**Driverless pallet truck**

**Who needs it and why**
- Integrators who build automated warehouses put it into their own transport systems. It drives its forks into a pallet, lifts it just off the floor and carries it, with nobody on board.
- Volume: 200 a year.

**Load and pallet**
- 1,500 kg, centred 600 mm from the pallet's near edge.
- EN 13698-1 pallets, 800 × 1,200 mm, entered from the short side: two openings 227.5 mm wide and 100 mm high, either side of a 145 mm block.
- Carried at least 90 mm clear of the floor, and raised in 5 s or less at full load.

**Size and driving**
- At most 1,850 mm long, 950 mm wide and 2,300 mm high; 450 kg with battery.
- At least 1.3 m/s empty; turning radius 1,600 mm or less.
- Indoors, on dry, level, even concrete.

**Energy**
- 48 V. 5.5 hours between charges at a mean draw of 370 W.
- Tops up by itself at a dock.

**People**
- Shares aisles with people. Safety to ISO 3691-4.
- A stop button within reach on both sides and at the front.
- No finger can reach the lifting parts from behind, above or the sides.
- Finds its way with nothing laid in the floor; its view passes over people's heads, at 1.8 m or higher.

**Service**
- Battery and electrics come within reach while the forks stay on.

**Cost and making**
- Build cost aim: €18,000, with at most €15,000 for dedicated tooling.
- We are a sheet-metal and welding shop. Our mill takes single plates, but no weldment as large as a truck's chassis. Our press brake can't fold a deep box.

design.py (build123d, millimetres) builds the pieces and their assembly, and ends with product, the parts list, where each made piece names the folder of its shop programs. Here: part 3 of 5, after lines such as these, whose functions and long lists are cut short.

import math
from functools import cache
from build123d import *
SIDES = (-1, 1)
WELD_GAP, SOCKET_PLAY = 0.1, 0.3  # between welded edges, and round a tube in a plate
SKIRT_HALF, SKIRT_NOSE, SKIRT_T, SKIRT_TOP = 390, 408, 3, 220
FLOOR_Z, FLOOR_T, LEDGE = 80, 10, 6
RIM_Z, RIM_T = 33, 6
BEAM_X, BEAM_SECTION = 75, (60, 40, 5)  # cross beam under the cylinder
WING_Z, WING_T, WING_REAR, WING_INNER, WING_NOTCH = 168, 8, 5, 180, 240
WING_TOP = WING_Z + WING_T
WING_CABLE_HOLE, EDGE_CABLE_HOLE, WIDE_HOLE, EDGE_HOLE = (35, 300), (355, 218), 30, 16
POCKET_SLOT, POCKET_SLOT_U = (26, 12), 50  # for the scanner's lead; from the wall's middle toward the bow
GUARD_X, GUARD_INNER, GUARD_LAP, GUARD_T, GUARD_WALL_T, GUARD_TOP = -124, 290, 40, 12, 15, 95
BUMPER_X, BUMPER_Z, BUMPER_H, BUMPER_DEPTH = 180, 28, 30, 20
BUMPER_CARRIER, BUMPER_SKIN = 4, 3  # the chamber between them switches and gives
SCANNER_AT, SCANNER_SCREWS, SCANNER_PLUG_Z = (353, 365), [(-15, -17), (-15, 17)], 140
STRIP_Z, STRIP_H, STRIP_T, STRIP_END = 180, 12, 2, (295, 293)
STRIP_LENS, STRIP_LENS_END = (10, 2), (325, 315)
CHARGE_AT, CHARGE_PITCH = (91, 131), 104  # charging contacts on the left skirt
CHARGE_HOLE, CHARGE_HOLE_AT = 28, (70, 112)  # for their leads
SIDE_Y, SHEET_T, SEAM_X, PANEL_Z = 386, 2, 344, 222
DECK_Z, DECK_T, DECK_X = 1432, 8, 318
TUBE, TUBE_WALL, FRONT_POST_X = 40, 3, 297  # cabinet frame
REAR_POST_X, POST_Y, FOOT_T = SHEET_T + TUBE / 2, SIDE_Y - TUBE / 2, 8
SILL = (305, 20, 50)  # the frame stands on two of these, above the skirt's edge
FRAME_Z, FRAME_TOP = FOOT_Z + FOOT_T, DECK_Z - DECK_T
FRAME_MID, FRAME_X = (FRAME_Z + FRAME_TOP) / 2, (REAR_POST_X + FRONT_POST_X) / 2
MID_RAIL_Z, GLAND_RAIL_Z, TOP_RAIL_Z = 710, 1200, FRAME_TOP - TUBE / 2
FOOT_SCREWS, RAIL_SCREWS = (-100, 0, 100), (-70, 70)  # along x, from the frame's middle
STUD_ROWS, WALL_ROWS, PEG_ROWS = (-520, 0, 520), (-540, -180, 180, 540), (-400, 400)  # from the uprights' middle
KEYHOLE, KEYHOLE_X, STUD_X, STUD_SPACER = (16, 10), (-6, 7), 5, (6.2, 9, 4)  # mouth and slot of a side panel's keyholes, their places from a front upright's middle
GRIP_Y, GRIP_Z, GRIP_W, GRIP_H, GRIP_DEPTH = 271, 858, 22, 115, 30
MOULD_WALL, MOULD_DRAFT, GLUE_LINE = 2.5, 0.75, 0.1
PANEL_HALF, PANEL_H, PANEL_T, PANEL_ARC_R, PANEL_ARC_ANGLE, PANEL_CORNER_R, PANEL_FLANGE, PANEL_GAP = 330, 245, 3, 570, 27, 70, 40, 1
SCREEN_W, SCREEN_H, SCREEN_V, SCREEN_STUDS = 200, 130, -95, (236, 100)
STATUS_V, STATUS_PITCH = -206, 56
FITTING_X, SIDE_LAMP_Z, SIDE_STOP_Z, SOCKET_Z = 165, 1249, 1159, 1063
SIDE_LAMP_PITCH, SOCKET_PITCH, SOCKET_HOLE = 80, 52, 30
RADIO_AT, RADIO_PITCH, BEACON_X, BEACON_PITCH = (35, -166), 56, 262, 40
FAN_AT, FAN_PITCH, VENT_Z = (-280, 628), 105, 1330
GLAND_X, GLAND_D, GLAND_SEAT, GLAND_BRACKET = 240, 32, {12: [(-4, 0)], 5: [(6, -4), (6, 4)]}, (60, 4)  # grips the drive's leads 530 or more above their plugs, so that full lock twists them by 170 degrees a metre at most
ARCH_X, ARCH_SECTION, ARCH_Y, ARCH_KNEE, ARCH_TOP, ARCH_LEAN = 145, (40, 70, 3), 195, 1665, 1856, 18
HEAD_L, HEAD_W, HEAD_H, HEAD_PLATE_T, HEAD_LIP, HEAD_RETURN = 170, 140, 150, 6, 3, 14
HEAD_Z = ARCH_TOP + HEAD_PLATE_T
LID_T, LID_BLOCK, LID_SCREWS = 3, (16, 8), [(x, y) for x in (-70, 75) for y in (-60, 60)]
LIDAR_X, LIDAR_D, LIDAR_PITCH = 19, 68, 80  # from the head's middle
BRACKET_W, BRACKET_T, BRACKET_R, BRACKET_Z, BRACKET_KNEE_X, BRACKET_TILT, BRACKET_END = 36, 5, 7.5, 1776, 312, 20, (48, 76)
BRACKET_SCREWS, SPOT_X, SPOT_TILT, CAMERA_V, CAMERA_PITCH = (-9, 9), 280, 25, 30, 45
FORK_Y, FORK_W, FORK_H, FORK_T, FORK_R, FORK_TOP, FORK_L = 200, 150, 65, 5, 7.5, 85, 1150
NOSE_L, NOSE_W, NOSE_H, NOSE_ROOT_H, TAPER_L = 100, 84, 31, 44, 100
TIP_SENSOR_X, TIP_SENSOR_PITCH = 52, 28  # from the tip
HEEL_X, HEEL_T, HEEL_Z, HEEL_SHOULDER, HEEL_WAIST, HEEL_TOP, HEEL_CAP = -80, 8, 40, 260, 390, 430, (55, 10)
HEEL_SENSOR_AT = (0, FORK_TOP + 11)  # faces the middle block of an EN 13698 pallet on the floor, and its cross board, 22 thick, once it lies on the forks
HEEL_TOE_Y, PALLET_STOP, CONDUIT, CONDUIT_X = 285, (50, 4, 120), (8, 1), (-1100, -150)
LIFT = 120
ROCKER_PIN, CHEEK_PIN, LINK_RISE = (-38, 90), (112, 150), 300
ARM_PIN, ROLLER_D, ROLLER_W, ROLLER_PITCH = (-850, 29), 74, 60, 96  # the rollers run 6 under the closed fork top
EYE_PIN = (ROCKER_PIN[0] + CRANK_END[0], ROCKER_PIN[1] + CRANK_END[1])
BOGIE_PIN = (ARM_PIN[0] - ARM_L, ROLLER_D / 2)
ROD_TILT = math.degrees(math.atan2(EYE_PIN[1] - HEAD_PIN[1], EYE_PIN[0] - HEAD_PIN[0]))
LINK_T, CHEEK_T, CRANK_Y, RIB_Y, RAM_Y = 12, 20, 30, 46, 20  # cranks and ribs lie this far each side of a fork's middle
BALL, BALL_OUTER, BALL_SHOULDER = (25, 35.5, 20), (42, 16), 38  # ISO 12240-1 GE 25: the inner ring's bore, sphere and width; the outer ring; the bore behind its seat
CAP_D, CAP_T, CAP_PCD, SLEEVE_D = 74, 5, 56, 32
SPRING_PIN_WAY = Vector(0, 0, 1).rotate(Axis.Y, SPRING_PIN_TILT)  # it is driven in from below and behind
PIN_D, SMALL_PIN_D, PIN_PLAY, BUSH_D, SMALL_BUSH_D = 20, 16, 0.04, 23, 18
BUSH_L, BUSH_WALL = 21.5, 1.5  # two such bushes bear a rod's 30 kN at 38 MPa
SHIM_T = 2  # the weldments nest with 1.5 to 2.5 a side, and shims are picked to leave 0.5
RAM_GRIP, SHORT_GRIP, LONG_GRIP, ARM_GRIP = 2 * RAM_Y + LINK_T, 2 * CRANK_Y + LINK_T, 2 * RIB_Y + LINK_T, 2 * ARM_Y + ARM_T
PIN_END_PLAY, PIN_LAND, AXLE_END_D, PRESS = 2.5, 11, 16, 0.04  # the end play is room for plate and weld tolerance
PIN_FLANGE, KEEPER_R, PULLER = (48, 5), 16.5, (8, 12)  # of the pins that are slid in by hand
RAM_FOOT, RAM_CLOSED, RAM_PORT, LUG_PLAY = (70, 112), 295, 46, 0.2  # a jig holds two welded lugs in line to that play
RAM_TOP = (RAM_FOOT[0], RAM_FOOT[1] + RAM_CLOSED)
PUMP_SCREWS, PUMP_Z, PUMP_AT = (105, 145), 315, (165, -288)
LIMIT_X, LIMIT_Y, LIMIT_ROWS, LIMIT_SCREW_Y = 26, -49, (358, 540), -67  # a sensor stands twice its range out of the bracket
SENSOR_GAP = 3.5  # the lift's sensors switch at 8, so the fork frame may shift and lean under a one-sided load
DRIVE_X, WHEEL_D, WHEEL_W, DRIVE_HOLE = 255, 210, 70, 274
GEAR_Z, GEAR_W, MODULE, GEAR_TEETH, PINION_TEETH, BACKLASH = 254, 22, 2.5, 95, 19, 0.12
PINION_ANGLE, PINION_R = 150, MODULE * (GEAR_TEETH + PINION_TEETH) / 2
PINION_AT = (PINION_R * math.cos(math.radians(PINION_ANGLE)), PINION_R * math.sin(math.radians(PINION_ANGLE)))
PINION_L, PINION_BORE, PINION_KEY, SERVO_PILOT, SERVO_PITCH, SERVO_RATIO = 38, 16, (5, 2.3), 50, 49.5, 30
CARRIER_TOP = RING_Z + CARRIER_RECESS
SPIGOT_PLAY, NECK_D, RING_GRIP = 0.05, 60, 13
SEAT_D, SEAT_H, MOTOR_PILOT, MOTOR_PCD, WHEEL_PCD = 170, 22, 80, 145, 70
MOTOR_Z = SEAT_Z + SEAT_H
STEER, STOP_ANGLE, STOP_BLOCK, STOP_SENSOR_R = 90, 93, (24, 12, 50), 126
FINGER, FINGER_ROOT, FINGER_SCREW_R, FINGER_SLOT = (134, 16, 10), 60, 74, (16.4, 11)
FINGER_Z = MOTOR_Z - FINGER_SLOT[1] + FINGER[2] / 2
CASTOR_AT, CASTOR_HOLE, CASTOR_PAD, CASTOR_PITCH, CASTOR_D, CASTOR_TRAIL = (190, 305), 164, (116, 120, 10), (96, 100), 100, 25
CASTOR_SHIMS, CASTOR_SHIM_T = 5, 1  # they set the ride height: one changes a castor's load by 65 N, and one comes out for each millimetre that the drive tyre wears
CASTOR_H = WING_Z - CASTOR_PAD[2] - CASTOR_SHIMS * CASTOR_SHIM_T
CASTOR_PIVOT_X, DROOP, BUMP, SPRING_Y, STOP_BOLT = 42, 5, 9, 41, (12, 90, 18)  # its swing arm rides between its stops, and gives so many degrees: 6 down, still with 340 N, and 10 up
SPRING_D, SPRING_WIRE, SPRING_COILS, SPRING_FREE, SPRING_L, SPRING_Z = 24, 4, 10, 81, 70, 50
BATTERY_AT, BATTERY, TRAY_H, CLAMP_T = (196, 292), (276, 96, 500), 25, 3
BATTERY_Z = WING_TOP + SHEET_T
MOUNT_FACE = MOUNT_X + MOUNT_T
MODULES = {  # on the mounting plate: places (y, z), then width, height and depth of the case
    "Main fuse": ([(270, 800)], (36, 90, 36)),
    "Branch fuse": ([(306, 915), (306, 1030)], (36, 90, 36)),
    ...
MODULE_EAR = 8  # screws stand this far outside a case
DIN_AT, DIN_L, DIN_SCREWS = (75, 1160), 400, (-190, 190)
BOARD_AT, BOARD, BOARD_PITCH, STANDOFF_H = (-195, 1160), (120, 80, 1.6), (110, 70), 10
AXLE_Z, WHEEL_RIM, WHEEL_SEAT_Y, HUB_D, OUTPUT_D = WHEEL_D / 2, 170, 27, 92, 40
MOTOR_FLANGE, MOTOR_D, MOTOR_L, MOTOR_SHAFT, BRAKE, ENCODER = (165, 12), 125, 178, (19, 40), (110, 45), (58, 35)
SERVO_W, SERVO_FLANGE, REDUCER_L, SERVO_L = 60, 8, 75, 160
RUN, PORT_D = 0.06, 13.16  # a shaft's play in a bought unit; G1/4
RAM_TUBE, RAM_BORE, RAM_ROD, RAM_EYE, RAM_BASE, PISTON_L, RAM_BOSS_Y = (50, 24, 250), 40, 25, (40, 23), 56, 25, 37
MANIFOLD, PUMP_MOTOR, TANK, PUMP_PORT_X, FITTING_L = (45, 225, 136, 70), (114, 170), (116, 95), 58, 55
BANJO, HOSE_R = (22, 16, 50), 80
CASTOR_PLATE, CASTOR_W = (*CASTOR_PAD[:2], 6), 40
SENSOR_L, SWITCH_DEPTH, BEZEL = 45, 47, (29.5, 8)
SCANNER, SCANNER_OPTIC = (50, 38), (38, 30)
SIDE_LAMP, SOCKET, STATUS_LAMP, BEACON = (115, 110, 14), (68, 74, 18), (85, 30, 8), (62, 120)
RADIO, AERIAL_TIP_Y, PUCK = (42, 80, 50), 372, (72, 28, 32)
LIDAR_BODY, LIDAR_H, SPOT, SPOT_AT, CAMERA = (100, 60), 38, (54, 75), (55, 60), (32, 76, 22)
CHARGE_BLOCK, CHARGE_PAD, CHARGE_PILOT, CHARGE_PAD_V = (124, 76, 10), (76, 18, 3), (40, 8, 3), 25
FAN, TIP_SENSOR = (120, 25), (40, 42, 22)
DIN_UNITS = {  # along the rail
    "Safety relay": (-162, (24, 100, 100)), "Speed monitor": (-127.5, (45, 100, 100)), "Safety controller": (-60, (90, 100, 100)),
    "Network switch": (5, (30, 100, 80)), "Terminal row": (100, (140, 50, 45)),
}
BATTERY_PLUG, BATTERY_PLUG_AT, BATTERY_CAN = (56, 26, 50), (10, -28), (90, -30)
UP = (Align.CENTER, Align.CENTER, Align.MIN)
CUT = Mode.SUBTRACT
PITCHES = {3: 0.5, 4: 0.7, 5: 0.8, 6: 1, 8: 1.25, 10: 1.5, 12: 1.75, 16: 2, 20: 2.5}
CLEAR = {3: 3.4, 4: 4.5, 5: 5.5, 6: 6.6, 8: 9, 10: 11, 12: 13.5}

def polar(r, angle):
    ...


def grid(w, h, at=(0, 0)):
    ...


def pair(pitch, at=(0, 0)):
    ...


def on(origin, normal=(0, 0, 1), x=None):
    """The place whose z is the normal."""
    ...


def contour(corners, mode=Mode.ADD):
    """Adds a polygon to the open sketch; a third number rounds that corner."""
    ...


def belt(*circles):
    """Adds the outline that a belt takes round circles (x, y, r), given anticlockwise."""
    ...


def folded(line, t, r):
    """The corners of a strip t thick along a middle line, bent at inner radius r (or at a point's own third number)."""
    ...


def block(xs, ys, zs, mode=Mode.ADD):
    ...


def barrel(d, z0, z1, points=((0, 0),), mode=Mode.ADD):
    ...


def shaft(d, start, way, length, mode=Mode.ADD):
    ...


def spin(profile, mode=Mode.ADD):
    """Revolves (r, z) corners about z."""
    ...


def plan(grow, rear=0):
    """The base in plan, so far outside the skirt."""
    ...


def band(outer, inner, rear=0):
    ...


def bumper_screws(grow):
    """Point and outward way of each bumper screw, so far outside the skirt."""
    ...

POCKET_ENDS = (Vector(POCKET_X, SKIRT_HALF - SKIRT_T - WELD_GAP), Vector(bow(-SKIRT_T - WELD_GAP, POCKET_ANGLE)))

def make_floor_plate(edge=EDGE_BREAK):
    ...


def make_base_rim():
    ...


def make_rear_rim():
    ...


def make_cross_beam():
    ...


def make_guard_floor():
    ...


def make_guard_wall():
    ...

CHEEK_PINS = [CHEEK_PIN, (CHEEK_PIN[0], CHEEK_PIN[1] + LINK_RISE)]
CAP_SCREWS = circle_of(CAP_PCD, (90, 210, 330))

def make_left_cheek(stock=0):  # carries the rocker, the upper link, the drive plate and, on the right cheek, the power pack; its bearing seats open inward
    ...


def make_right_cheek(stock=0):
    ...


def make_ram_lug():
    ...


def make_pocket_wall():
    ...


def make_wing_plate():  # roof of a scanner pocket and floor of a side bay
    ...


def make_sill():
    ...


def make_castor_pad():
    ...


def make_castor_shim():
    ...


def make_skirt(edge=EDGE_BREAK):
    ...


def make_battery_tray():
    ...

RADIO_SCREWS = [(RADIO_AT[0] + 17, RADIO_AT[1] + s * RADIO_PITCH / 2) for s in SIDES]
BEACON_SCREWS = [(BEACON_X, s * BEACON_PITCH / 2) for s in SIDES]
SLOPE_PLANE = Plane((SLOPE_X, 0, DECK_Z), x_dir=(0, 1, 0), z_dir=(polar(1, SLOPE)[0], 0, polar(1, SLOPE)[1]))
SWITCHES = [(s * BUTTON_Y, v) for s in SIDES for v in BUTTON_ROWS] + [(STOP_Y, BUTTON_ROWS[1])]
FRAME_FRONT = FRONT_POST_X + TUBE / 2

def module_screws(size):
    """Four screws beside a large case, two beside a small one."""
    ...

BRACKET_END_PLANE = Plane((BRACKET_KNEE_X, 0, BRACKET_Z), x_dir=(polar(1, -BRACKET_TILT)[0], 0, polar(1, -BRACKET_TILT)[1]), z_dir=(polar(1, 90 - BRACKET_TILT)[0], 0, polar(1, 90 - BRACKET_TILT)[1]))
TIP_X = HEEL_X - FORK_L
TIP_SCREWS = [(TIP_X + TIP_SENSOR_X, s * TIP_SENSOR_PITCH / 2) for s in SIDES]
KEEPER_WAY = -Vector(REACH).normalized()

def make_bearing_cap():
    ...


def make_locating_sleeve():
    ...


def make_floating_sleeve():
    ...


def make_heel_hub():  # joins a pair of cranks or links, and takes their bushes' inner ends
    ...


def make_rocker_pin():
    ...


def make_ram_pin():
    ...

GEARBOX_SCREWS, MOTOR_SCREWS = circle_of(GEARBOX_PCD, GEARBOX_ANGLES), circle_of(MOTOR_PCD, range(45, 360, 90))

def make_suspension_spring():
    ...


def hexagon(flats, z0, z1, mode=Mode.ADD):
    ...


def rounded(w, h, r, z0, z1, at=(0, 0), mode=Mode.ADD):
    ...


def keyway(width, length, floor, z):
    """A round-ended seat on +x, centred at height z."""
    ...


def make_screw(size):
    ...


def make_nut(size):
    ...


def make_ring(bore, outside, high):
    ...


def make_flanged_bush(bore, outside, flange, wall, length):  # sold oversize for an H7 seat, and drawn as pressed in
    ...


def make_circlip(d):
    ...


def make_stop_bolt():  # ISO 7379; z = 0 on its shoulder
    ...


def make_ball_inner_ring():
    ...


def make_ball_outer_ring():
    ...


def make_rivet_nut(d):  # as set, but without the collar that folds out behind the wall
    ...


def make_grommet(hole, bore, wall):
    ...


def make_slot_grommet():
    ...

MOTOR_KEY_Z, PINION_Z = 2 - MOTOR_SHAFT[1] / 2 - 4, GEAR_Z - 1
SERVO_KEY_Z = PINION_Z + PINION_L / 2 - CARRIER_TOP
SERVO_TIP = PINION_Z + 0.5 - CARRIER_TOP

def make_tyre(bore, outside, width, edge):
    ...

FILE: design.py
def make_motor_housing():
    flange, t = MOTOR_FLANGE
    with BuildPart() as housing:
        barrel(flange, 0, t)
        barrel(MOTOR_PILOT - SPIGOT_PLAY, -3.5, 0)
        barrel(MOTOR_D, t, MOTOR_L)
        rounded(40, 70, 6, MOTOR_L - 68, MOTOR_L - 8, (-75, 0))  # terminal box
        barrel(22, MOTOR_L - 8, MOTOR_L + 8, [(-80, 0)])
        barrel(MOTOR_D - 10, t + 2, MOTOR_L - 12, mode=CUT)
        barrel(25 + RUN, -4, MOTOR_L, mode=CUT)
        barrel(CLEAR[8], 0, t, MOTOR_SCREWS, CUT)
    return housing.part


def make_motor_rotor():
    d, length = MOTOR_SHAFT
    with BuildPart() as rotor:
        barrel(d, -length, MOTOR_L + BRAKE[1] + 20)
        barrel(25, -3, MOTOR_L - 1)
        barrel(36, MOTOR_FLANGE[1] + 2.2, MOTOR_L - 12.2)
        barrel(70, 40, 140)
        keyway(6, 25, d / 2 - 3.5, MOTOR_KEY_Z)
    return rotor.part


def make_motor_brake():
    with BuildPart() as brake:
        spin([(MOTOR_SHAFT[0] / 2 + 0.5, 0), (BRAKE[0] / 2, 0), (BRAKE[0] / 2, BRAKE[1], 4), (MOTOR_SHAFT[0] / 2 + 0.5, BRAKE[1])])
        barrel(12, BRAKE[1], BRAKE[1] + 12, [(-30, 30)])
    return brake.part


def make_motor_encoder():
    with BuildPart() as encoder:
        spin([(MOTOR_SHAFT[0] / 2 + 0.5, 0), (ENCODER[0] / 2, 0), (ENCODER[0] / 2, ENCODER[1], 4), (0, ENCODER[1]), (0, 22), (MOTOR_SHAFT[0] / 2 + 0.5, 22)])
        barrel(14, ENCODER[1], ENCODER[1] + 12)
    return encoder.part


def make_servo_case():
    corners = grid(SERVO_W, SERVO_W)
    with BuildPart() as case:
        rounded(SERVO_W, SERVO_W, 4, 0, SERVO_L)
        for corner in corners:
            rounded(22, 22, 5, SERVO_FLANGE, SERVO_L, corner, CUT)
        barrel(SERVO_PILOT - SPIGOT_PLAY, -3, 0)
        barrel(46, 10, REDUCER_L - 10, mode=CUT)
        barrel(50, REDUCER_L + 8, SERVO_L - 8, mode=CUT)
        barrel(20 + RUN, -3, 10, mode=CUT)
        barrel(12 + RUN, 10, SERVO_L, mode=CUT)
        barrel(CLEAR[5], 0, SERVO_FLANGE, grid(SERVO_PITCH, SERVO_PITCH), CUT)
    return case.part


def make_servo_output():
    with BuildPart() as output:
        barrel(PINION_BORE, SERVO_TIP, 0)
        barrel(20, PINION_Z + PINION_L - CARRIER_TOP, 11)
        barrel(44, 10.2, REDUCER_L - 10.2)  # planet carrier
        barrel(13, 30, REDUCER_L, mode=CUT)
        barrel(5, SERVO_TIP, SERVO_TIP + 15, mode=CUT)
        keyway(5, 25, PINION_BORE / 2 - 3, SERVO_KEY_Z)
    return output.part


def make_servo_rotor():
    with BuildPart() as rotor:
        barrel(12, 30.5, SERVO_L - 1)
        barrel(28, REDUCER_L + 8.2, SERVO_L - 8.2)
    return rotor.part


def make_servo_encoder():
    with BuildPart() as encoder:
        spin([(0, 0), (25, 0), (25, 24, 3), (0, 24)])
        barrel(13, 24, 36, pair(24))  # motor plug and encoder plug
    return encoder.part


def make_castor_plate():
    w, h, t = CASTOR_PLATE
    with BuildPart() as plate:
        rounded(w, h, 10, -t, 0)
        spin([(0, -t), (20, -t), (20, -t - 10), (27, -t - 10), (27, -t - 16), (0, -t - 16)])  # kingpin
        barrel(CLEAR[8], -t, 0, grid(*CASTOR_PITCH), CUT)
    return plate.part


AXLE_AT, SWING_AT = (-CASTOR_TRAIL, CASTOR_D / 2), (CASTOR_PIVOT_X, CASTOR_D / 2)
SPRING_SEATS, SWING_R, SWING_Y = [(-CASTOR_TRAIL, s * SPRING_Y) for s in SIDES], 14, CASTOR_W / 2 + 7
SPRING_TOP = SPRING_Z + SPRING_L


def make_castor_fork():  # on the swivel axis, z as in the truck
    top, stop = CASTOR_H - CASTOR_PLATE[2] - RUN, Vector(SWING_AT) + Vector(-28, SWING_R + 5).rotate(Axis.Z, -BUMP)
    with BuildPart() as fork:
        with BuildSketch(Plane.XY.offset(SPRING_TOP)):
            belt((*SPRING_SEATS[0], 15), (30, -20, 20), (30, 20, 20), (*SPRING_SEATS[1], 15))
        extrude(amount=17)
        barrel(80, SPRING_TOP, top)
        spin([(0, top), (20 + RUN, top), (20 + RUN, top - 10 + 2 * RUN), (27.5, top - 10 + 2 * RUN), (27.5, top - 16.5), (0, top - 16.5)], CUT)
        for s in SIDES:
            with BuildSketch(Plane.XZ.offset(s * (SWING_Y + 4.5))):
                contour([(0, SPRING_TOP), (6, 66, 10), (SWING_AT[0] - 6, SWING_AT[1] - 15, 12), (SWING_AT[0] + 17, SWING_AT[1] - 15, 14), (40, SPRING_TOP)])
            extrude(amount=4, both=True)
            shaft(10, (stop.X, s * (SWING_Y + 1), stop.Y), (0, -s, 0), 7)  # ends the arm's way up
        shaft(14, (SWING_AT[0], -SWING_Y - 11, SWING_AT[1]), (0, 1, 0), 2 * SWING_Y + 22)
        barrel(10, SPRING_TOP, SPRING_TOP + 17, SPRING_SEATS, CUT)
    return fork.part


def make_castor_arm():  # its shelves carry the springs, and come down on the heads of the stop bolts only over a hollow
    (x, z), (d, length, head) = AXLE_AT, STOP_BOLT
    low = z + Vector(x - head / 2 - SWING_AT[0], SPRING_TOP - length - z).rotate(Axis.Z, -DROOP).Y
    with BuildPart() as arm:
        for s in SIDES:
            with BuildSketch(Plane.XZ.offset(s * (SWING_Y - 3.25))):
                belt((x, z, SWING_R), (*SWING_AT, SWING_R))
            extrude(amount=3.25, both=True)
            block((x - 13, x + 13), (s * (SWING_Y - 1), s * (SPRING_Y + 14)), (low, SPRING_Z))
        shaft(16, (x, -SWING_Y, z), (0, 1, 0), 2 * SWING_Y)
        shaft(24, (SWING_AT[0], -SWING_Y, z), (0, 1, 0), 2 * SWING_Y)
        shaft(14 + RUN, (SWING_AT[0], -SWING_Y, z), (0, 1, 0), 2 * SWING_Y, CUT)
        barrel(d + 3.5, low, SPRING_Z, SPRING_SEATS, CUT)
    return arm.part


def ram_eye(z, neck):
    d, w = RAM_EYE
    shaft(d, (0, -w / 2, z), (0, 1, 0), w)
    block((-12, 12), (-w / 2, w / 2), (z, z + neck))
    shaft(PIN_D + RUN, (0, -w, z), (0, 1, 0), 2 * w, CUT)


def make_cylinder_barrel():
    d, low, high = RAM_TUBE
    with BuildPart() as tube:
        barrel(d, low, high)
        ram_eye(0, low + 1)
        shaft(24, (0, 0, RAM_PORT), (0, -1, 0), RAM_BOSS_Y)
        barrel(RAM_BORE, RAM_BASE, RAM_BASE + PISTON_L + LIFT, mode=CUT)
        barrel(RAM_ROD + RUN, RAM_BASE, high, mode=CUT)
        barrel(7, RAM_PORT - 4, RAM_BASE, mode=CUT)
        shaft(6, (0, 0, RAM_PORT), (0, -1, 0), RAM_BOSS_Y, CUT)
        shaft(PORT_D, (0, -RAM_BOSS_Y, RAM_PORT), (0, 1, 0), 14, CUT)
    return tube.part


def make_cylinder_rod():
    with BuildPart() as rod:
        barrel(RAM_BORE - RUN, RAM_BASE, RAM_BASE + PISTON_L)
        barrel(RAM_ROD, RAM_BASE, RAM_CLOSED - 28)
        ram_eye(RAM_CLOSED, -29)
    return rod.part


def make_hose_fitting():  # an adaptor, and the hose's swivel nut and ferrule
    with BuildPart() as fitting:
        barrel(PORT_D, -11, 0)
        hexagon(19, 0, 8)
        barrel(14, 8, 12)
        hexagon(17, 12, 26)
        barrel(16, 26, FITTING_L)
        barrel(6, -11, FITTING_L, mode=CUT)
    return fitting.part

def make_banjo():  # its ferrule points along +x
    d, high, reach = BANJO
    with BuildPart() as banjo:
        barrel(d, 0, high)
        shaft(10, (0, 0, high / 2), (1, 0, 0), reach)
        shaft(15, (reach - 29, 0, high / 2), (1, 0, 0), 29)
        shaft(6, (0, 0, high / 2), (1, 0, 0), reach, CUT)
        barrel(PORT_D + 0.1, 0, high, mode=CUT)
    return banjo.part


def make_banjo_bolt():  # z = 0 under its head
    high = BANJO[1]
    with BuildPart() as bolt:
        barrel(PORT_D, -high - 11, 0)
        hexagon(19, 0, 6)
        barrel(6, -high - 11, -2, mode=CUT)
        shaft(5, (0, 0, -high / 2), (1, 0, 0), PORT_D, CUT)
    return bolt.part


PUMP_FACE = -FORK_Y - CHEEK_T / 2
PUMP_TOP = PUMP_Z + MANIFOLD[3] / 2
PUMP_FLANGE, PUMP_TIES = (116, 6), grid(96, 96)[::3]
PUMP_PORT, *PUMP_TAPS = [(x - PUMP_AT[0], PUMP_FACE - PUMP_AT[1], PUMP_Z - PUMP_TOP) for x in (PUMP_PORT_X, *PUMP_SCREWS)]


def make_manifold():  # about the motor's axis, z = 0 on top
    (rear, front, deep, high), (x, y) = MANIFOLD, PUMP_AT
    with BuildPart() as manifold:
        block((rear - x, front - x), (PUMP_FACE - y - deep, PUMP_FACE - y), (-high, 0))
        shaft(22, (front - x, 45, -high / 2), (1, 0, 0), 24)  # relief valve
        shaft(36, (front - x, 0, -high / 2), (1, 0, 0), 50)  # lowering valve's coil
        barrel(84, -5, 0, mode=CUT)
        barrel(84, -high - 8, -high)
        barrel(48, -high - 60, -high)  # gear pump
        for point in PUMP_TAPS:
            shaft(10, point, (0, -1, 0), 20, CUT)
        shaft(PORT_D, PUMP_PORT, (0, -1, 0), 14, CUT)
        for z in (-14, -high):
            barrel(6, z, z + 14, PUMP_TIES, CUT)
    return manifold.part


def make_pump_motor():
    d, length = PUMP_MOTOR
    with BuildPart() as motor:
        spin([(0, -5), (42, -5), (42, 0), (d / 2, 0), (d / 2, length, 8), (0, length)])
        rounded(PUMP_FLANGE[0], PUMP_FLANGE[0], 10, 0, PUMP_FLANGE[1])
        barrel(12, length, length + 16, pair(50))
        barrel(CLEAR[6], 0, PUMP_FLANGE[1], PUMP_TIES, CUT)
    return motor.part


def make_oil_tank():
    d, length = TANK
    with BuildPart() as tank:
        spin([(0, -length), (d / 2 - 1, -length, 12), (d / 2 - 1, 0), (0, 0)])
        rounded(PUMP_FLANGE[0], PUMP_FLANGE[0], 10, -PUMP_FLANGE[1], 0)
        spin([(0, 0), (42, 0), (42, -8), (d / 2 - 4, -8), (d / 2 - 4, 3 - length, 9), (0, 3 - length)], CUT)
        barrel(CLEAR[6], -PUMP_FLANGE[1], 0, PUMP_TIES, CUT)
    return tank.part


# ---------------------------------------------------------------- electrics inside, bought


def make_battery():
    length, wide, high = BATTERY
    with BuildPart() as battery:
        rounded(length, wide, 6, 0, high)
        rounded(BATTERY_PLUG[0] + 6, BATTERY_PLUG[1] + 6, 4, high, high + 10, BATTERY_PLUG_AT)
        rounded(BATTERY_PLUG[0] - PRESS, BATTERY_PLUG[1] - PRESS, 3, high - 20, high + 10, BATTERY_PLUG_AT, CUT)
        barrel(18, high, high + 16, [BATTERY_CAN])
    return battery.part


def make_battery_plug():  # pulled by its handle, it cuts off the whole truck; z = 0 on the battery's top
    w, t, high = BATTERY_PLUG
    with BuildPart() as plug:
        rounded(w, t, 3, -20, high)
        with BuildSketch(Plane.XZ.offset(t / 2)):
            with Locations((0, high + 5)):
                RectangleRounded(w + 40, 60, 10)
                RectangleRounded(w + 24, 36, 4, mode=CUT)
        extrude(amount=6)
    return plug.part


def module_base(name):
    """A module's flange with its screw holes; returns the sizes of its case."""
    size = w, h, _ = MODULES[name][1]
    rounded(w + 4 * MODULE_EAR, h if len(module_screws(size)) > 2 else 18, 3, 0, 3)
    barrel(CLEAR[5], 0, 3, module_screws(size), CUT)
    return size


def make_finned_module(name):
    with BuildPart() as module:
        w, h, deep = module_base(name)
        rounded(w, h, 3, 0, deep)
        with Locations((0, 0, deep)):
            with GridLocations(10, 0, w // 10 - 1, 1):
                Box(5, h + 2, 16, mode=CUT)
        for s in SIDES:  # a strip of plugs above and below
            block((10 - w / 2, w / 2 - 10), (s * h / 2, s * (h / 2 + 8)), (6, 26))
    return module.part


def make_contactor(name):
    with BuildPart() as contactor:
        w, h, deep = module_base(name)
        rounded(w, h, 8, 0, deep - 14)
        barrel(14, deep - 14, deep, [(0, s * 20) for s in SIDES])
    return contactor.part


def make_fuse_holder():
    with BuildPart() as holder:
        w, h, deep = module_base("Main fuse")
        rounded(w, h, 6, 0, deep - 14)
        rounded(22, 36, 3, deep - 14, deep - 4)
        barrel(14, deep - 14, deep, [(0, s * 30) for s in SIDES])
    return holder.part


def make_minus_bar():
    with BuildPart() as bar:
        w, h, deep = module_base("Minus bar")
        rounded(w, h, 4, 0, deep - 14)
        barrel(12, deep - 14, deep, [(x, 0) for x in range(-75, 76, 25)])
    return bar.part


def make_precharge_resistor():
    with BuildPart() as resistor:
        w, h, deep = module_base("Precharge resistor")
        rounded(w, h, 2, 0, deep)
    return resistor.part


def make_din_rail():  # EN 60715, 35 x 7.5
    with BuildPart() as rail:
        with BuildSketch(Plane.YZ):
            contour(folded([(-17.5, 7), (-13, 7), (-13, 0.5), (13, 0.5), (13, 7), (17.5, 7)], 1, 0.5))
        extrude(amount=DIN_L / 2, both=True)
        barrel(CLEAR[5], 0, 1, [(x, 0) for x in DIN_SCREWS], CUT)
    return rail.part


def make_din_unit(name):
    w, h, deep = DIN_UNITS[name][1]
    with BuildPart() as unit:
        rounded(w, h, 2, 4, deep)
        block((-w, w), (-17.5, 17.5), (6.5, 7.5), CUT)
        block((-w, w), (-17, 17), (0, 7.5), CUT)
        for s in SIDES:
            block((-w, w), (s * (h / 2 - 12), s * h), (deep - 14, deep), CUT)
    return unit.part


def make_fan_frame():
    side, deep = FAN
    with BuildPart() as frame:
        rounded(side, side, 6, 0, deep)
        barrel(side - 4.4, 0, deep, mode=CUT)
        barrel(42, 0, 3.4)
        with PolarLocations(0, 2, 45, 180):
            Box(side, 5, 3.4, align=UP)
        barrel(8, 0, deep - 4)
        barrel(4.3, 0, deep, grid(FAN_PITCH, FAN_PITCH), CUT)
    return frame.part


def make_fan_rotor():
    side, deep = FAN
    with BuildPart() as rotor:
        with Locations((0, 0, 14)):
            with PolarLocations(36, 7):
                Box(38, 26, 1.5, rotation=(35, 0, 0))
        barrel(42, 4, deep - 1)
        barrel(8 + RUN, 4, deep - 3.9, mode=CUT)
    return rotor.part


def make_barrel_sensor():  # M12 x 1; its face is at z = 0 and looks along +z
    with BuildPart() as sensor:
        barrel(12, 8 - SENSOR_L, 0)
        barrel(9, -SENSOR_L, 8 - SENSOR_L)
    return sensor.part


def make_tip_sensor():
    length, wide, high = TIP_SENSOR
    with BuildPart() as sensor:
        rounded(length, wide, 3, -high, 0)
        shaft(10, (0, 0, FORK_T - NOSE_H / 2), (-1, 0, 0), TIP_SENSOR_X - 12)
        barrel(5, -10, 0, [(0, y) for _, y in TIP_SCREWS], CUT)
    return sensor.part


def make_charging_block():  # pads and screw heads lie sunk in its face
    w, h, t = CHARGE_BLOCK
    with BuildPart() as contacts:
        rounded(w, h, 5, 0, t)
        for (length, wide, deep), v in ((CHARGE_PAD, -CHARGE_PAD_V), (CHARGE_PAD, CHARGE_PAD_V), (CHARGE_PILOT, 0)):
            rounded(length, wide, 3, t - deep, t, (0, v), CUT)
        barrel(CLEAR[5], 0, t, pair(CHARGE_PITCH), CUT)
        barrel(11, t - 6, t, pair(CHARGE_PITCH), CUT)
        barrel(CHARGE_HOLE - 1, -SKIRT_T - 3, 0, [(CHARGE_HOLE_AT[0] - CHARGE_AT[0], CHARGE_AT[1] - CHARGE_HOLE_AT[1])])  # sleeves its leads through the skirt
    return contacts.part


def make_charging_pad(length, wide, t):
    with BuildPart() as pad:
        rounded(length, wide, 3, -t, 0)
    return pad.part


# ---------------------------------------------------------------- fittings outside, bought


def make_bumper():
    with BuildPart() as bumper:
        with BuildSketch(Plane.XY.offset(BUMPER_Z)):
            contour(plan(LEDGE + BUMPER_DEPTH, BUMPER_X))
        extrude(amount=BUMPER_H)
        fillet([e for face in bumper.faces().filter_by(Axis.Z) for e in face.edges() if e.center().X > BUMPER_X + 1], 10)
        with BuildSketch():
            contour(plan(LEDGE))
        extrude(amount=FLOOR_Z, mode=CUT)
        with BuildSketch(Plane.XY.offset(BUMPER_Z + BUMPER_H / 2)):
            band(LEDGE + BUMPER_DEPTH - BUMPER_SKIN, LEDGE + BUMPER_CARRIER, BUMPER_X + BUMPER_SKIN)
        extrude(amount=BUMPER_H / 2 - 7, both=True, mode=CUT)
        for point, way in bumper_screws(LEDGE - 1):
            shaft(5, point, way, BUMPER_CARRIER + 2, CUT)
    return bumper.part


def make_scanner_body():  # hangs from z = 0 and looks along +x
    side, high = SCANNER
    with BuildPart() as body:
        rounded(side, side, 8, -high, 0)
        shaft(10, (-side / 2, 0, SCANNER_PLUG_Z - WING_Z), (-1, 0, 0), 6)
        barrel(4, -10, 0, SCANNER_SCREWS, CUT)
    return body.part


def make_scanner_window():
    d, high = SCANNER_OPTIC
    with BuildPart() as optic:
        spin([(0, -high), (d / 2 - 4, -high, 3), (d / 2, 0), (0, 0)])
    return optic.part


def corner_band(outer, inner, high, end):
    with BuildPart() as strip:
        with BuildSketch():
            band(outer, inner)
        extrude(amount=high / 2, both=True)
        block((end[0], 500), (end[1], 500), (-high, high), Mode.INTERSECT)
    return strip.part


def make_corner_strip():
    return corner_band(STRIP_T, 0, STRIP_H, STRIP_END)


def make_corner_lens():
    return corner_band(STRIP_T + STRIP_LENS[1], STRIP_T, STRIP_LENS[0], STRIP_LENS_END)


def make_switch_body():  # for a 22.3 hole, M22 x 1.5
    d, high = BEZEL
    with BuildPart() as body:
        spin([(0, -SWITCH_DEPTH), (6, -SWITCH_DEPTH), (6, -36), (10, -36), (10, -13), (11, -13), (11, 0), (d / 2, 0), (d / 2, high - 4), (0, high - 4)])
    return body.part


def make_button_cap():
    d, high = BEZEL
    with BuildPart() as cap:
        spin([(0, high - 4), (d / 2, high - 4), (d / 2, high + 4, 3), (0, high + 5)])
    return cap.part


def make_selector_knob():
    d, high = BEZEL
    with BuildPart() as knob:
        spin([(0, high - 4), (d / 2, high - 4), (d / 2, high + 2, 2), (0, high + 2)])
        rounded(7, d - 3, 3, high + 2, high + 14)
    return knob.part


def make_key_barrel():
    d, high = BEZEL
    with BuildPart() as lock:
        spin([(0, high - 4), (d / 2, high - 4), (d / 2, high + 3, 2), (0, high + 3)])
    return lock.part


def make_switch_key():
    high = BEZEL[1]
    with BuildPart() as key:
        with BuildSketch(Plane.YZ):
            contour([(-5, high + 3), (5, high + 3), (11, high + 10, 3), (11, high + 26, 6), (-11, high + 26, 6), (-11, high + 10, 3)])
        extrude(amount=2, both=True)
    return key.part


def make_stop_head():
    d, high = BEZEL
    with BuildPart() as head:
        spin([(0, high - 4), (d / 2 - 1, high - 4), (d / 2 - 1, 20), (20, 22), (20, 36, 5), (0, 39)])
    return head.part


def make_screen_case():  # z = 0 on the panel's back
    with BuildPart() as case:
        rounded(SCREEN_STUDS[0] + 20, SCREEN_H + 20, 4, -3, 0)
        rounded(SCREEN_STUDS[0] - 20, SCREEN_H + 10, 4, -35, -3)
        barrel(7, -3, 0, grid(*SCREEN_STUDS), CUT)
    return case.part


def make_screen_glass():
    with BuildPart() as glass:
        rounded(SCREEN_W, SCREEN_H, 2, 0, PANEL_T + 1)
    return glass.part


def make_status_lamp():
    w, h, t = STATUS_LAMP
    with BuildPart() as lamp:
        with BuildSketch():
            SlotOverall(w, h)
        extrude(amount=t)
        fillet(lamp.edges().group_by(Axis.Z)[-1], 3)
        barrel(4, 0, t - 2, pair(STATUS_PITCH), CUT)
    return lamp.part


def make_side_lamp_base():
    w, h, t = SIDE_LAMP
    with BuildPart() as base:
        rounded(w, h, 5, 0, t - 3)
        barrel(4, 0, 8, pair(SIDE_LAMP_PITCH), CUT)
    return base.part


def make_side_lamp_lens():
    w, h, t = SIDE_LAMP
    with BuildPart() as lens:
        rounded(w, h, 5, t - 3, t)
        chamfer(lens.edges().group_by(Axis.Z)[-1], 1)
    return lens.part


def socket_frame():
    w, h, t = SOCKET
    rounded(w, h, 5, 0, t - 6)
    barrel(SOCKET_HOLE - 1, -30, 0)
    barrel(4, 0, 8, pair(SOCKET_PITCH), CUT)


def make_charging_socket():
    w, h, t = SOCKET
    with BuildPart() as socket:
        socket_frame()
        with BuildSketch(Plane.XY.offset(t - 6)):  # its flap
            contour([(-22, h / 2 - 8), (22, h / 2 - 8), (22, 7 - h / 2, 21), (-22, 7 - h / 2, 21)])
        extrude(amount=6)
        shaft(8, (12 - w / 2, h / 2 - 8, t - 5), (1, 0, 0), w - 24)
    return socket.part


def make_speaker():
    with BuildPart() as speaker:
        socket_frame()
        spin([(0, SOCKET[2] - 6), (28, SOCKET[2] - 6), (25, SOCKET[2]), (0, SOCKET[2])])
    return speaker.part


def make_beacon_base():
    with BuildPart() as base:
        barrel(BEACON[0], 0, 14)
        barrel(30, 14, 85)  # column of LEDs
        barrel(4, 0, 9, [(0, y) for _, y in BEACON_SCREWS], CUT)
    return base.part


def make_beacon_lens():
    r, high = BEACON[0] / 2, BEACON[1]
    with BuildPart() as lens:
        spin([(r, 14), (r, high, r - 4), (0, high), (0, high - 2), (r - 2, high - 2, r - 6), (r - 2, 14)])
    return lens.part


def make_radio():
    deep, wide, high = RADIO
    with BuildPart() as radio:
        rounded(deep, wide, 3, 0, high, (4, 0))
        barrel(14, high, high + 14, [(0, 9)])  # its aerial
        barrel(10, high, high + 73, [(0, 9)])
        barrel(4, 0, 9, [(x - RADIO_AT[0], y - RADIO_AT[1]) for x, y in RADIO_SCREWS], CUT)
    return radio.part


def make_rod_aerial():
    length = AERIAL_TIP_Y - ARCH_Y - ARCH_SECTION[0] / 2
    with BuildPart() as aerial:
        spin([(0, -12), (3, -12), (3, 0), (8, 0), (8, 24), (6, 30), (5, length, 4), (0, length)])
    return aerial.part


def make_puck_aerial():
    d, post, high = PUCK
    with BuildPart() as aerial:
        spin([(0, -8), (6, -8), (6, 0), (post / 2, 0), (post / 2, high - 8), (d / 2, high - 8), (d / 2, high, 4), (0, high)])
    return aerial.part


def make_lidar_body():  # z = 0 under the lid
    side, high = LIDAR_BODY
    with BuildPart() as body:
        rounded(side, side, 10, -high, 0)
        barrel(14, -high - 12, -high, [(-LIDAR_X, 0)])
        barrel(4, -10, 0, grid(LIDAR_PITCH, LIDAR_PITCH), CUT)
    return body.part


def make_lidar_window():
    with BuildPart() as optic:
        spin([(0, 0), (LIDAR_D / 2, 0), (LIDAR_D / 2, LIDAR_H, 2), (0, LIDAR_H)])
    return optic.part


SPOT_AXIS = on((SPOT_AT[0], 0, SPOT_AT[1]), (polar(1, -SPOT_TILT)[0], 0, polar(1, -SPOT_TILT)[1]))


def make_spot_lamp():  # z = 0 under its foot
    r, half = SPOT[0] / 2, SPOT[1] / 2
    with BuildPart(mode=Mode.PRIVATE) as can:
        spin([(0, -half), (r - 7, -half, 4), (r - 3, 0), (r - 3, half - 22), (r, half - 20), (r, half, 2), (r - 4, half), (r - 4, half - 3), (0, half - 3)])
    with BuildPart() as lamp:
        barrel(22, 0, 16)
        with BuildSketch(Plane.XZ):
            contour([(-8, 14), (8, 14), (SPOT_AT[0] - 12, SPOT_AT[1] - 4), (SPOT_AT[0] - 30, SPOT_AT[1] + 8)])
        extrude(amount=7, both=True)
        add(SPOT_AXIS * can.part)
        barrel(6, 0, 11, mode=CUT)
    return lamp.part


def make_depth_camera():  # hangs from z = 0 and looks along +x
    deep, wide, high = CAMERA
    with BuildPart() as camera:
        with BuildSketch(Plane.YZ):
            with Locations((0, -high / 2)):
                RectangleRounded(wide, high, 8)
        extrude(amount=deep / 2, both=True)
        for y in (-24, 0, 24):
            shaft(14, (deep / 2, y, -high / 2), (-1, 0, 0), 2, CUT)
        barrel(4, -8, 0, [(0, s * CAMERA_PITCH / 2) for s in SIDES], CUT)
    return camera.part


# ---------------------------------------------------------------- placing and listing copies

X, Y, Z, BACK, RIGHT, DOWN = (1, 0, 0), (0, 1, 0), (0, 0, 1), (-1, 0, 0), (0, -1, 0), (0, 0, -1)
HANDS, BEND = {-1: "right", 1: "left"}, 4  # a cable bends at so many diameters
SCREWS = {  # the truck shakes, so every screw that touches no plastic is fitted with medium thread lock
    "Bumper screw": "ISO4762 M5x10", "Castor screw": "ISO4762 M8x20", "Scanner screw": "ISO4762 M4x16", "Charging block screw": "ISO7380 M5x16",
    "Power pack screw": "ISO4762 M10x35", "Pump flange screw": "ISO4762 M6x16", "Drive plate screw": "ISO4762 M10x40", "Finger screw": "ISO10642 M5x16",
    "Outer ring screw": "ISO4762 M8x30", "Steering gear screw": "ISO4762 M8x25", "Motor seat screw": "ISO4762 M8x25", "Motor screw": "ISO4762 M8x25",
    "Gearbox screw": "ISO4762 M10x30", "Wheel screw": "ISO4762 M10x25", "Servo screw": "ISO4762 M5x20", "Pinion screw with thread lock": "ISO4762 M5x16",
    "Frame screw": "ISO4762 M8x25", "Rear wall screw": "ISO7380 M6x16", "Limit bracket screw": "ISO7380 M5x12", "Fan screw": "ISO4762 M4x35",
    "Side fitting screw": "ISO7380 M4x8", "Battery clamp screw": "ISO7380 M5x16", "Mounting plate screw": "ISO7380 M6x20", "Module screw with thread lock": "ISO7380 M5x10",
    "Rail screw": "ISO7380 M5x8", "Board screw": "ISO7380 M3x6", "Deck screw": "ISO7380 M5x25", "Panel screw": "ISO10642 M5x20",
    "Deck fitting screw": "ISO7380 M4x16", "Status lamp screw": "ISO7380 M4x8", "Arch screw": "ISO4762 M8x16", "Lid screw": "ISO7380 M4x10",
    "Lidar screw": "ISO7380 M4x10", "Guard post screw": "ISO7380 M5x16", "Guard screw": "ISO7380 M5x12", "Bracket screw": "ISO4762 M5x16",
    "Spot lamp screw": "ISO4762 M6x12", "Camera screw": "ISO7380 M4x12", "Cover screw": "ISO4762 M6x16", "Tip sensor screw": "ISO10642 M5x12",
    "Rocker pin screw": "ISO10642 M5x16", "Link pin screw": "ISO10642 M5x16", "Ram pin screw": "ISO10642 M5x16", "Bearing cap screw": "ISO10642 M5x16",
    "Side panel screw": "ISO7380 M6x20", "Hood screw": "ISO7380 M5x10", "Roof screw": "ISO7380 M5x10", "Shield screw": "ISO7380 M5x10",
}
COPIES = {}  # of each piece: the name, place and box of every copy


def put(name, shape, *places):
    copies = [place * shape for place in places]
    COPIES[name] = [(f"{name}-{k + 1}", place, copy.bounding_box(optimal=False)) for k, (place, copy) in enumerate(zip(places, copies))]
    return copies


def screws(name, places):
    return put(name, make_screw(SCREWS[name]), *places)


def spots(place, points, z=0, way=Z):
    """Places at points of another place's plane, at height z above it."""
    return [place * on((*p, z), way) for p in points]


def both(place):
    """A left-hand place, and the right-hand one that half a turn about x gives."""
    return [Pos(0, 0, 2 * place.position.Z) * Rot(180, 0, 0) * place, place]


def forks(point, *offsets):
    """Places at (x, z) on each fork, so far each side of its middle."""
    return [Pos(point[0], s * FORK_Y + y, point[1]) for s in SIDES for y in offsets or (0,)]


def faces(point, half, facing=1):
    """The two faces of an eye on each fork, with z leaving it."""
    return [on((point[0], s * FORK_Y + k * half, point[1]), (0, k * facing, 0)) for s in SIDES for k in SIDES]


def pins(point, grip, head=1):
    """A pin through each fork's linkage, its head outward or inward."""
    return [on((point[0], s * (FORK_Y + head * grip / 2), point[1]), (0, s * head, 0)) for s in SIDES]


def clips(places, d, grip):
    return [place * on((0, 0, -grip - PIN_END_PLAY - 0.05), DOWN) for place in places]


def every(*names, side=0, x=None):
    """The copies of these pieces: all, those on one side, or those at one x."""
    return [c for name in names for c, _, box in COPIES[name] if box.center().Y * side >= 0 and (x is None or abs(box.center().X - x) < 1)]


def join(how, first, *others):
    """Joins each copy of the first piece to the copies of the others that it meets."""
    meet = lambda a, b: all(p - 0.6 <= s and r - 0.6 <= q for p, q, r, s in zip(a.min, a.max, b.min, b.max))
    return [[a, b, how] for a, _, box in COPIES[first] for other in others for b, _, other_box in COPIES[other] if meet(box, other_box)]


def seated(pin, plate):
    """Presses each pin into the plate under its head."""
    under = lambda place, box: all(a - 0.1 <= p <= b + 0.1 for a, p, b in zip(box.min, place.position, box.max))
    return [[a, b, "press"] for a, place, _ in COPIES[pin] for b, _, box in COPIES[plate] if under(place, box)]


def bring(way, travel, *names, **which):
    """One step for all these pieces' copies, which come the same way."""
    return [{"put": every(*names, **which), "from": list(way), "travel": travel}]


def along(travel, *names, **which):
    """Steps that bring copies in along their own z."""
    ways = {}
    for name in names:
        for copy, place, _ in COPIES[name]:
            if copy in every(name, **which):
                ways.setdefault(tuple(round(v, 4) + 0.0 for v in Plane(place).z_dir), []).append(copy)
    return [{"put": copies, "from": list(way), "travel": abs(travel)} if travel > 0 else {"put": copies, "from": [-v for v in way], "travel": -travel} for way, copies in ways.items()]


def singly(steps):
    return [{**step, "put": [copy]} for step in steps for copy in step["put"]]


def group(name, steps, *path):
    """Built aside, then brought in; the path leads from its place outward."""
    return [{"group": name, "steps": [step for some in steps for step in some]}, {"put": ["@" + name], "path": [list(move) for move in path]}]


def made(material, finish, *names, **more):
    return {name: {"folder": name.lower().replace(" ", "_"), "material": material, "finish": finish, **more} for name in names}


def unit(bought, **parts):
    """A bought unit; each part is (material, finish, grams, its threads ...)."""
    return {name.replace("_", " "): {"bought": bought, "material": material, "finish": finish, "grams": grams, **({"threads": sum(threads, [])} if threads else {})} for name, (material, finish, grams, *threads) in parts.items()}


def thread(d, start, way, length, pitch=None, male=False):
    return [{"male": male, "d": d, "pitch": pitch or PITCHES[d], "from": list(start), "to": list(Vector(start) + Vector(way) * length)}]


def tapped(d, points, z0, z1):
    return [t for p in points for t in thread(d, (*p, z0), Z, z1 - z0)]


def hinge(name, base, moves, at, axis, **more):
    return {"name": name, "type": "hinge", "on": base, "moves": moves, "at": list(at), "axis": list(axis), **more}


def route(d, start, moves, end=None):
    """A cable's corners, from a plug whose z leaves it. A letter and a number go along that axis to there; a bare letter goes to the far plug."""
    corners = [start.position, (start * Pos(0, 0, BEND * d)).position]
    goal = list((end * Pos(0, 0, BEND * d)).position) if end else None
    for move in moves.split():
        point = list(corners[-1])
        for part in move.split(","):
            k = "xyz".index(part[0])
            point[k] = float(part[1:]) if part[1:] else goal[k]
        corners.append(Vector(point))
    return corners + ([end.position] if end else [])


def laid(body, d, *way):
    """The points that a cable goes through on one body, with each corner rounded."""
    corners = route(d, *way)
    legs = lambda: [(b - a).normalized() for a, b in zip(corners, corners[1:])]
    corners = corners[:1] + [c for c, a, b in zip(corners[1:], legs(), legs()[1:]) if a.dot(b) < 0.9999] + corners[-1:]
    points = [(corners[0], legs()[0])]
    for corner, a, b in zip(corners[1:], legs(), legs()[1:]):
        reach = (BEND * d - 0.6) * math.tan(math.acos(a.dot(b)) / 2)
        points += [(corner - a * reach, a), (corner + b * reach, b)]
    return [[body, list(point), list(heading)] for point, heading in points + [(corners[-1], legs()[-1])]]


def wire(d, finish, start, moves, end, moving=None):
    """A cable on the chassis; one that begins on a moving body hangs free between the two."""
    return {"d": d, "finish": finish, "through": (laid(moving[0], d, *moving[1:]) if moving else []) + laid("chassis", d, start, moves, end)}


def at_fork(point, s):
    return [point[0], s * FORK_Y, point[1]]


if __name__ == "__main__":
    across = Rot(90, 0, 0)
    upper_pin, upper_cheek_pin = ((x, z + LINK_RISE) for x, z in (ROCKER_PIN, CHEEK_PIN))
    roller_xs = [BOGIE_PIN[0] + k * ROLLER_PITCH / 2 for k in SIDES]
    roller_points = [(x, BOGIE_PIN[1]) for x in roller_xs]
    rods = [place * Rot(0, 90 - ROD_TILT, 0) for place in forks(EYE_PIN)]
    hubs = [on(at_fork(ARM_PIN, s), (0, s, 0), SPRING_PIN_WAY) for s in SIDES]
    flanged = lambda point, s, head: on((point[0], s * FORK_Y + head * SHORT_GRIP / 2, point[1]), (0, head, 0), (KEEPER_WAY.X, 0, KEEPER_WAY.Y))
    rocker_pins, link_pins = [flanged(CHEEK_PIN, s, -s) for s in SIDES], [flanged(upper_cheek_pin, s, 1) for s in SIDES]
    keepers = lambda places: [p * Pos(KEEPER_R, 0, PIN_FLANGE[1]) for p in places]
    ram, pump = Pos(RAM_FOOT[0], 0, RAM_FOOT[1]), Pos(*PUMP_AT, PUMP_TOP)
    ram_pins = [on((x, -RAM_GRIP / 2, z), RIGHT, BACK) for x, z in (RAM_FOOT, RAM_TOP)]
    balls = [on(at_fork(point, s), (0, -s, 0), (s, 0, 0)) for point in CHEEK_PINS for s in SIDES]
    bearing_caps, sleeves = [p * Pos(0, 0, CHEEK_T / 2) for p in balls], [p for point in CHEEK_PINS for p in faces(point, BALL[2] / 2)]
    pocket_way = POCKET_ENDS[1] - POCKET_ENDS[0]
    pockets = both(on(POCKET_ENDS[0] + pocket_way / 2 + (0, 0, (FLOOR_Z + WING_Z) / 2), Vector(Z).cross(pocket_way), pocket_way))
    pocket_slots = [p * Pos(POCKET_SLOT_U, 0) for p in pockets]
    scanners = [Pos(SCANNER_AT[0], s * SCANNER_AT[1], WING_Z) * Rot(0, 0, 45 * s) for s in SIDES]
    castors = [Pos(CASTOR_AT[0], s * CASTOR_AT[1], CASTOR_H) for s in SIDES]
    swivels = [c * Pos(0, 0, -CASTOR_H) for c in castors]
    spring_seats = [p for c in swivels for p in spots(c, SPRING_SEATS, SPRING_Z)]
    charge = on((CHARGE_AT[0], SKIRT_HALF, CHARGE_AT[1]), Y)
    drive, axle, motor = Pos(DRIVE_X, 0, 0), on((DRIVE_X, 0, AXLE_Z), Y), Pos(DRIVE_X, 0, MOTOR_Z)
    servo = drive * Pos(*PINION_AT, CARRIER_TOP) * Rot(0, 0, PINION_ANGLE)
    pinion = servo * Rot(0, 0, 180 + (PINION_ANGLE * GEAR_TEETH - 180) / PINION_TEETH)
    stops = [drive * Rot(0, 0, s * STOP_ANGLE) * Pos(STOP_SENSOR_R, s * (FINGER[1] + STOP_BLOCK[1]) / 2, CARRIER_TOP) for s in SIDES]
    stop_sensors = [place * on((0, s * (1 - STOP_BLOCK[1] / 2), FINGER_Z - CARRIER_TOP), (0, -s, 0)) for place, s in zip(stops, SIDES)]
    limit_sensors = [on((LIMIT_X, -RAM_GRIP / 2 - SENSOR_GAP, z), Y) for z in LIMIT_ROWS]
    heel_sensor = on((HEEL_X + 1, *HEEL_SENSOR_AT), BACK)
    fitting = on((PUMP_PORT_X, PUMP_FACE, PUMP_Z), Y)
    banjo = on((RAM_FOOT[0], -RAM_BOSS_Y, RAM_FOOT[1] + RAM_PORT), RIGHT, (PUMP_PORT_X - RAM_FOOT[0], 0, PUMP_Z - RAM_FOOT[1] - RAM_PORT))
    gland = on((GLAND_X, 0, GLAND_RAIL_Z - TUBE / 2 - GLAND_BRACKET[1]), DOWN)
    pegs = [p for z in PEG_ROWS for p in both(Pos(FRAME_FRONT, POST_Y, FRAME_MID + z))]
    feet = [Pos(FRAME_X + x, s * POST_Y, FRAME_Z) for s in SIDES for x in FOOT_SCREWS]
    pallet_stop = (HEEL_X - PALLET_STOP[0] / 2, FORK_TOP + PALLET_STOP[0] / 2)
    battery = Pos(*BATTERY_AT, BATTERY_Z)
    battery_plug = battery * Pos(*BATTERY_PLUG_AT, BATTERY[2])
    fan = on((SHEET_T, *FAN_AT), X)
    side = lambda s, z: on((FITTING_X, s * (SIDE_Y + SHEET_T), z), (0, s, 0), (-s, 0, 0))
    side_studs = [on((FRONT_POST_X + STUD_X, s * SIDE_Y, FRAME_MID + z), (0, -s, 0)) for s in SIDES for z in STUD_ROWS]
    on_wall = lambda points, proud=0: [on((-proud, *p), BACK) for p in points]
    slope, deck = SLOPE_PLANE.location, Pos(0, 0, DECK_Z)
    switches = spots(slope, SWITCHES)
    stop_buttons = [side(s, SIDE_STOP_Z) for s in SIDES]
    screen = slope * Pos(0, SCREEN_V, -PANEL_T)
    mount = on((MOUNT_FACE, 0, 0), X)
    din, board = mount * Pos(*DIN_AT), mount * Pos(*BOARD_AT, STANDOFF_H)
    head = Pos(ARCH_X, 0, HEAD_Z)
    lidar = head * Pos(LIDAR_X, 0, HEAD_H - LID_T)
    spot = Pos(SPOT_X, 0, BRACKET_Z + BRACKET_T / 2)
    camera = BRACKET_END_PLANE.location * Pos(CAMERA_V, 0, -BRACKET_T / 2)
    tips = forks((TIP_X + TIP_SENSOR_X, FORK_TOP - FORK_T))
    wells = [on((FRAME_FRONT + MOULD_WALL, s * GRIP_Y, GRIP_Z), X) for s in SIDES]
    module = lambda name: spots(mount, MODULES[name][0])

    big_bush, small_bush = make_flanged_bush(PIN_D, BUSH_D, 30, BUSH_WALL, BUSH_L), make_flanged_bush(SMALL_PIN_D, SMALL_BUSH_D, 24, 1, 12)
    rocker_pin, heel_hub, shim, circlip = make_rocker_pin(), make_heel_hub(), make_ring(PIN_D, 28, SHIM_T), make_circlip(PIN_D)
    nut_m5, nut_m6, wide_grommet = make_rivet_nut(5), make_rivet_nut(6), make_grommet(WIDE_HOLE, 24, WING_T)
    sensor, sensor_nut, switch_nut, cap = make_barrel_sensor(), make_nut("ISO4035 M12x1"), make_ring(22, 29, 6), make_button_cap()

    assembly = Compound(children=[
        *put("Floor plate", make_floor_plate(), Pos(0, 0, FLOOR_Z)),  # Floor plate
        *put("Base rim", make_base_rim(), Pos()),  # Base rim
        *put("Rear rim", make_rear_rim(), *both(Pos(0, (SKIRT_HALF - WELD_GAP + GUARD_INNER) / 2, (RIM_Z + FLOOR_Z - FLOOR_T) / 2))),  # Rear rim
        *put("Cross beam", make_cross_beam(), Pos(BEAM_X, 0, FLOOR_Z - FLOOR_T - BEAM_SECTION[1] / 2) * across),  # Cross beam
        *put("Guard floor", make_guard_floor(), *[Pos((GUARD_X + GUARD_LAP) / 2, s * (SKIRT_HALF + LEDGE + GUARD_INNER) / 2, RIM_Z) for s in SIDES]),  # Guard floor
        *put("Guard wall", make_guard_wall(), *[Pos(GUARD_X, s * (SKIRT_HALF + LEDGE + GUARD_INNER) / 2, RIM_Z) for s in SIDES]),  # Guard wall
        *put("Right cheek", make_right_cheek(), Pos(0, -FORK_Y)),  # Right cheek
        *put("Left cheek", make_left_cheek(), Pos(0, FORK_Y)),  # Left cheek
        *put("Ram lug", make_ram_lug(), *[ram * Pos(0, s * RAM_Y) for s in SIDES]),  # Ram lug
        *put("Pocket wall", make_pocket_wall(), *pockets),  # Pocket wall
        *put("Pocket grommet", make_slot_grommet(), *pocket_slots),  # Pocket grommet
        *put("Wing plate", make_wing_plate(), *both(Pos(0, 0, WING_Z + WING_T / 2))),  # Wing plate
        *put("Sill", make_sill(), *[on((FRAME_X, s * POST_Y, WING_TOP + SILL[2] / 2), X, Z) for s in SIDES]),  # Sill
        *put("Castor pad", make_castor_pad(), *[c * Pos(0, 0, CASTOR_SHIMS * CASTOR_SHIM_T) for c in castors]),  # Castor pad
        *put("Castor shim", make_castor_shim(), *[c * Pos(0, 0, k * CASTOR_SHIM_T) for c in castors for k in range(CASTOR_SHIMS)]),  # Castor shim
        *put("Skirt", make_skirt(), Pos()),  # Skirt
        *put("Battery tray", make_battery_tray(), Pos(*BATTERY_AT, WING_TOP)),  # Battery tray
        *put("Wing grommet", wide_grommet, Pos(*WING_CABLE_HOLE, WING_TOP)),  # Wing grommet
        *put("Edge grommet", make_grommet(EDGE_HOLE, 11, WING_T), *[Pos(EDGE_CABLE_HOLE[0], s * EDGE_CABLE_HOLE[1], WING_TOP) for s in SIDES]),  # Edge grommet
        *put("Floor grommet", make_grommet(EDGE_HOLE, 11, FLOOR_T), Pos(EDGE_CABLE_HOLE[0], -EDGE_CABLE_HOLE[1], FLOOR_Z)),  # Floor grommet
        *put("Pivot bearing outer ring", make_ball_outer_ring(), *balls),  # Pivot bearing outer ring
        *put("Pivot bearing inner ring", make_ball_inner_ring(), *balls),  # Pivot bearing inner ring
        *put("Bearing cap", make_bearing_cap(), *bearing_caps),  # Bearing cap
        *screws("Bearing cap screw", [p for c in bearing_caps for p in spots(c, CAP_SCREWS, CAP_T)]),  # Bearing cap screw
        *put("Locating sleeve", make_locating_sleeve(), *sleeves[:2]),  # Locating sleeve
        *put("Floating sleeve", make_floating_sleeve(), *sleeves[2:]),  # Floating sleeve
        *put("Bumper", make_bumper(), Pos()),  # Bumper
        *screws("Bumper screw", [on(point, -Vector(way)) for point, way in bumper_screws(0)]),  # Bumper screw
        *put("Castor plate", make_castor_plate(), *castors),  # Castor plate
        *put("Castor fork", make_castor_fork(), *swivels),  # Castor fork
        *put("Castor arm", make_castor_arm(), *swivels),  # Castor arm
        *put("Castor wheel", make_tyre(16 + RUN, CASTOR_D, CASTOR_W, 5), *[c * Pos(-CASTOR_TRAIL, 0, CASTOR_D / 2 - CASTOR_H) * across for c in castors]),  # Castor wheel
        *put("Suspension spring", make_suspension_spring(), *spring_seats),  # Suspension spring
        *put("Castor stop bolt", make_stop_bolt(), *[p * on((0, 0, SPRING_L), DOWN) for p in spring_seats]),  # Castor stop bolt
        *screws("Castor screw", [p for c in castors for p in spots(c, grid(*CASTOR_PITCH), -CASTOR_PLATE[2], DOWN)]),  # Castor screw
        *put("Scanner body", make_scanner_body(), *scanners),  # Scanner body
        *put("Scanner window", make_scanner_window(), *[p * Pos(0, 0, -SCANNER[1]) for p in scanners]),  # Scanner window
        *screws("Scanner screw", [p for c in scanners for p in spots(c, SCANNER_SCREWS, WING_T)]),  # Scanner screw
        *put("Corner light strip", make_corner_strip(), *both(Pos(0, 0, STRIP_Z + STRIP_H / 2))),  # Corner light strip
        *put("Corner light lens", make_corner_lens(), *both(Pos(0, 0, STRIP_Z + STRIP_H / 2))),  # Corner light lens
        *put("Charging block", make_charging_block(), charge),  # Charging block
        *put("Charging pad", make_charging_pad(*CHARGE_PAD), *spots(charge, [(0, s * CHARGE_PAD_V) for s in SIDES], CHARGE_BLOCK[2])),  # Charging pad
        *put("Charging pilot", make_charging_pad(*CHARGE_PILOT), charge * Pos(0, 0, CHARGE_BLOCK[2])),  # Charging pilot
        *screws("Charging block screw", spots(charge, pair(CHARGE_PITCH), CHARGE_BLOCK[2] - 6)),  # Charging block screw
        *put("Cylinder barrel", make_cylinder_barrel(), ram),  # Cylinder barrel
        *put("Cylinder rod", make_cylinder_rod(), ram),  # Cylinder rod
        *put("Ram pin", make_ram_pin(), *ram_pins),  # Ram pin
        *screws("Ram pin screw", keepers(ram_pins)),  # Ram pin screw
        *put("Hose fitting", make_hose_fitting(), fitting),  # Hose fitting
        *put("Hose banjo", make_banjo(), banjo),  # Hose banjo
        *put("Banjo bolt", make_banjo_bolt(), banjo * Pos(0, 0, BANJO[1])),  # Banjo bolt
        *put("Pump manifold", make_manifold(), pump),  # Pump manifold
        *put("Pump motor", make_pump_motor(), pump),  # Pump motor
        *put("Oil tank", make_oil_tank(), pump * Pos(0, 0, -MANIFOLD[3])),  # Oil tank
        *screws("Pump flange screw", spots(pump, PUMP_TIES, PUMP_FLANGE[1]) + spots(pump, PUMP_TIES, -MANIFOLD[3] - PUMP_FLANGE[1], DOWN)),  # Pump flange screw
        *screws("Power pack screw", [on((x, PUMP_FACE + CHEEK_T, PUMP_Z), Y) for x in PUMP_SCREWS]),  # Power pack screw
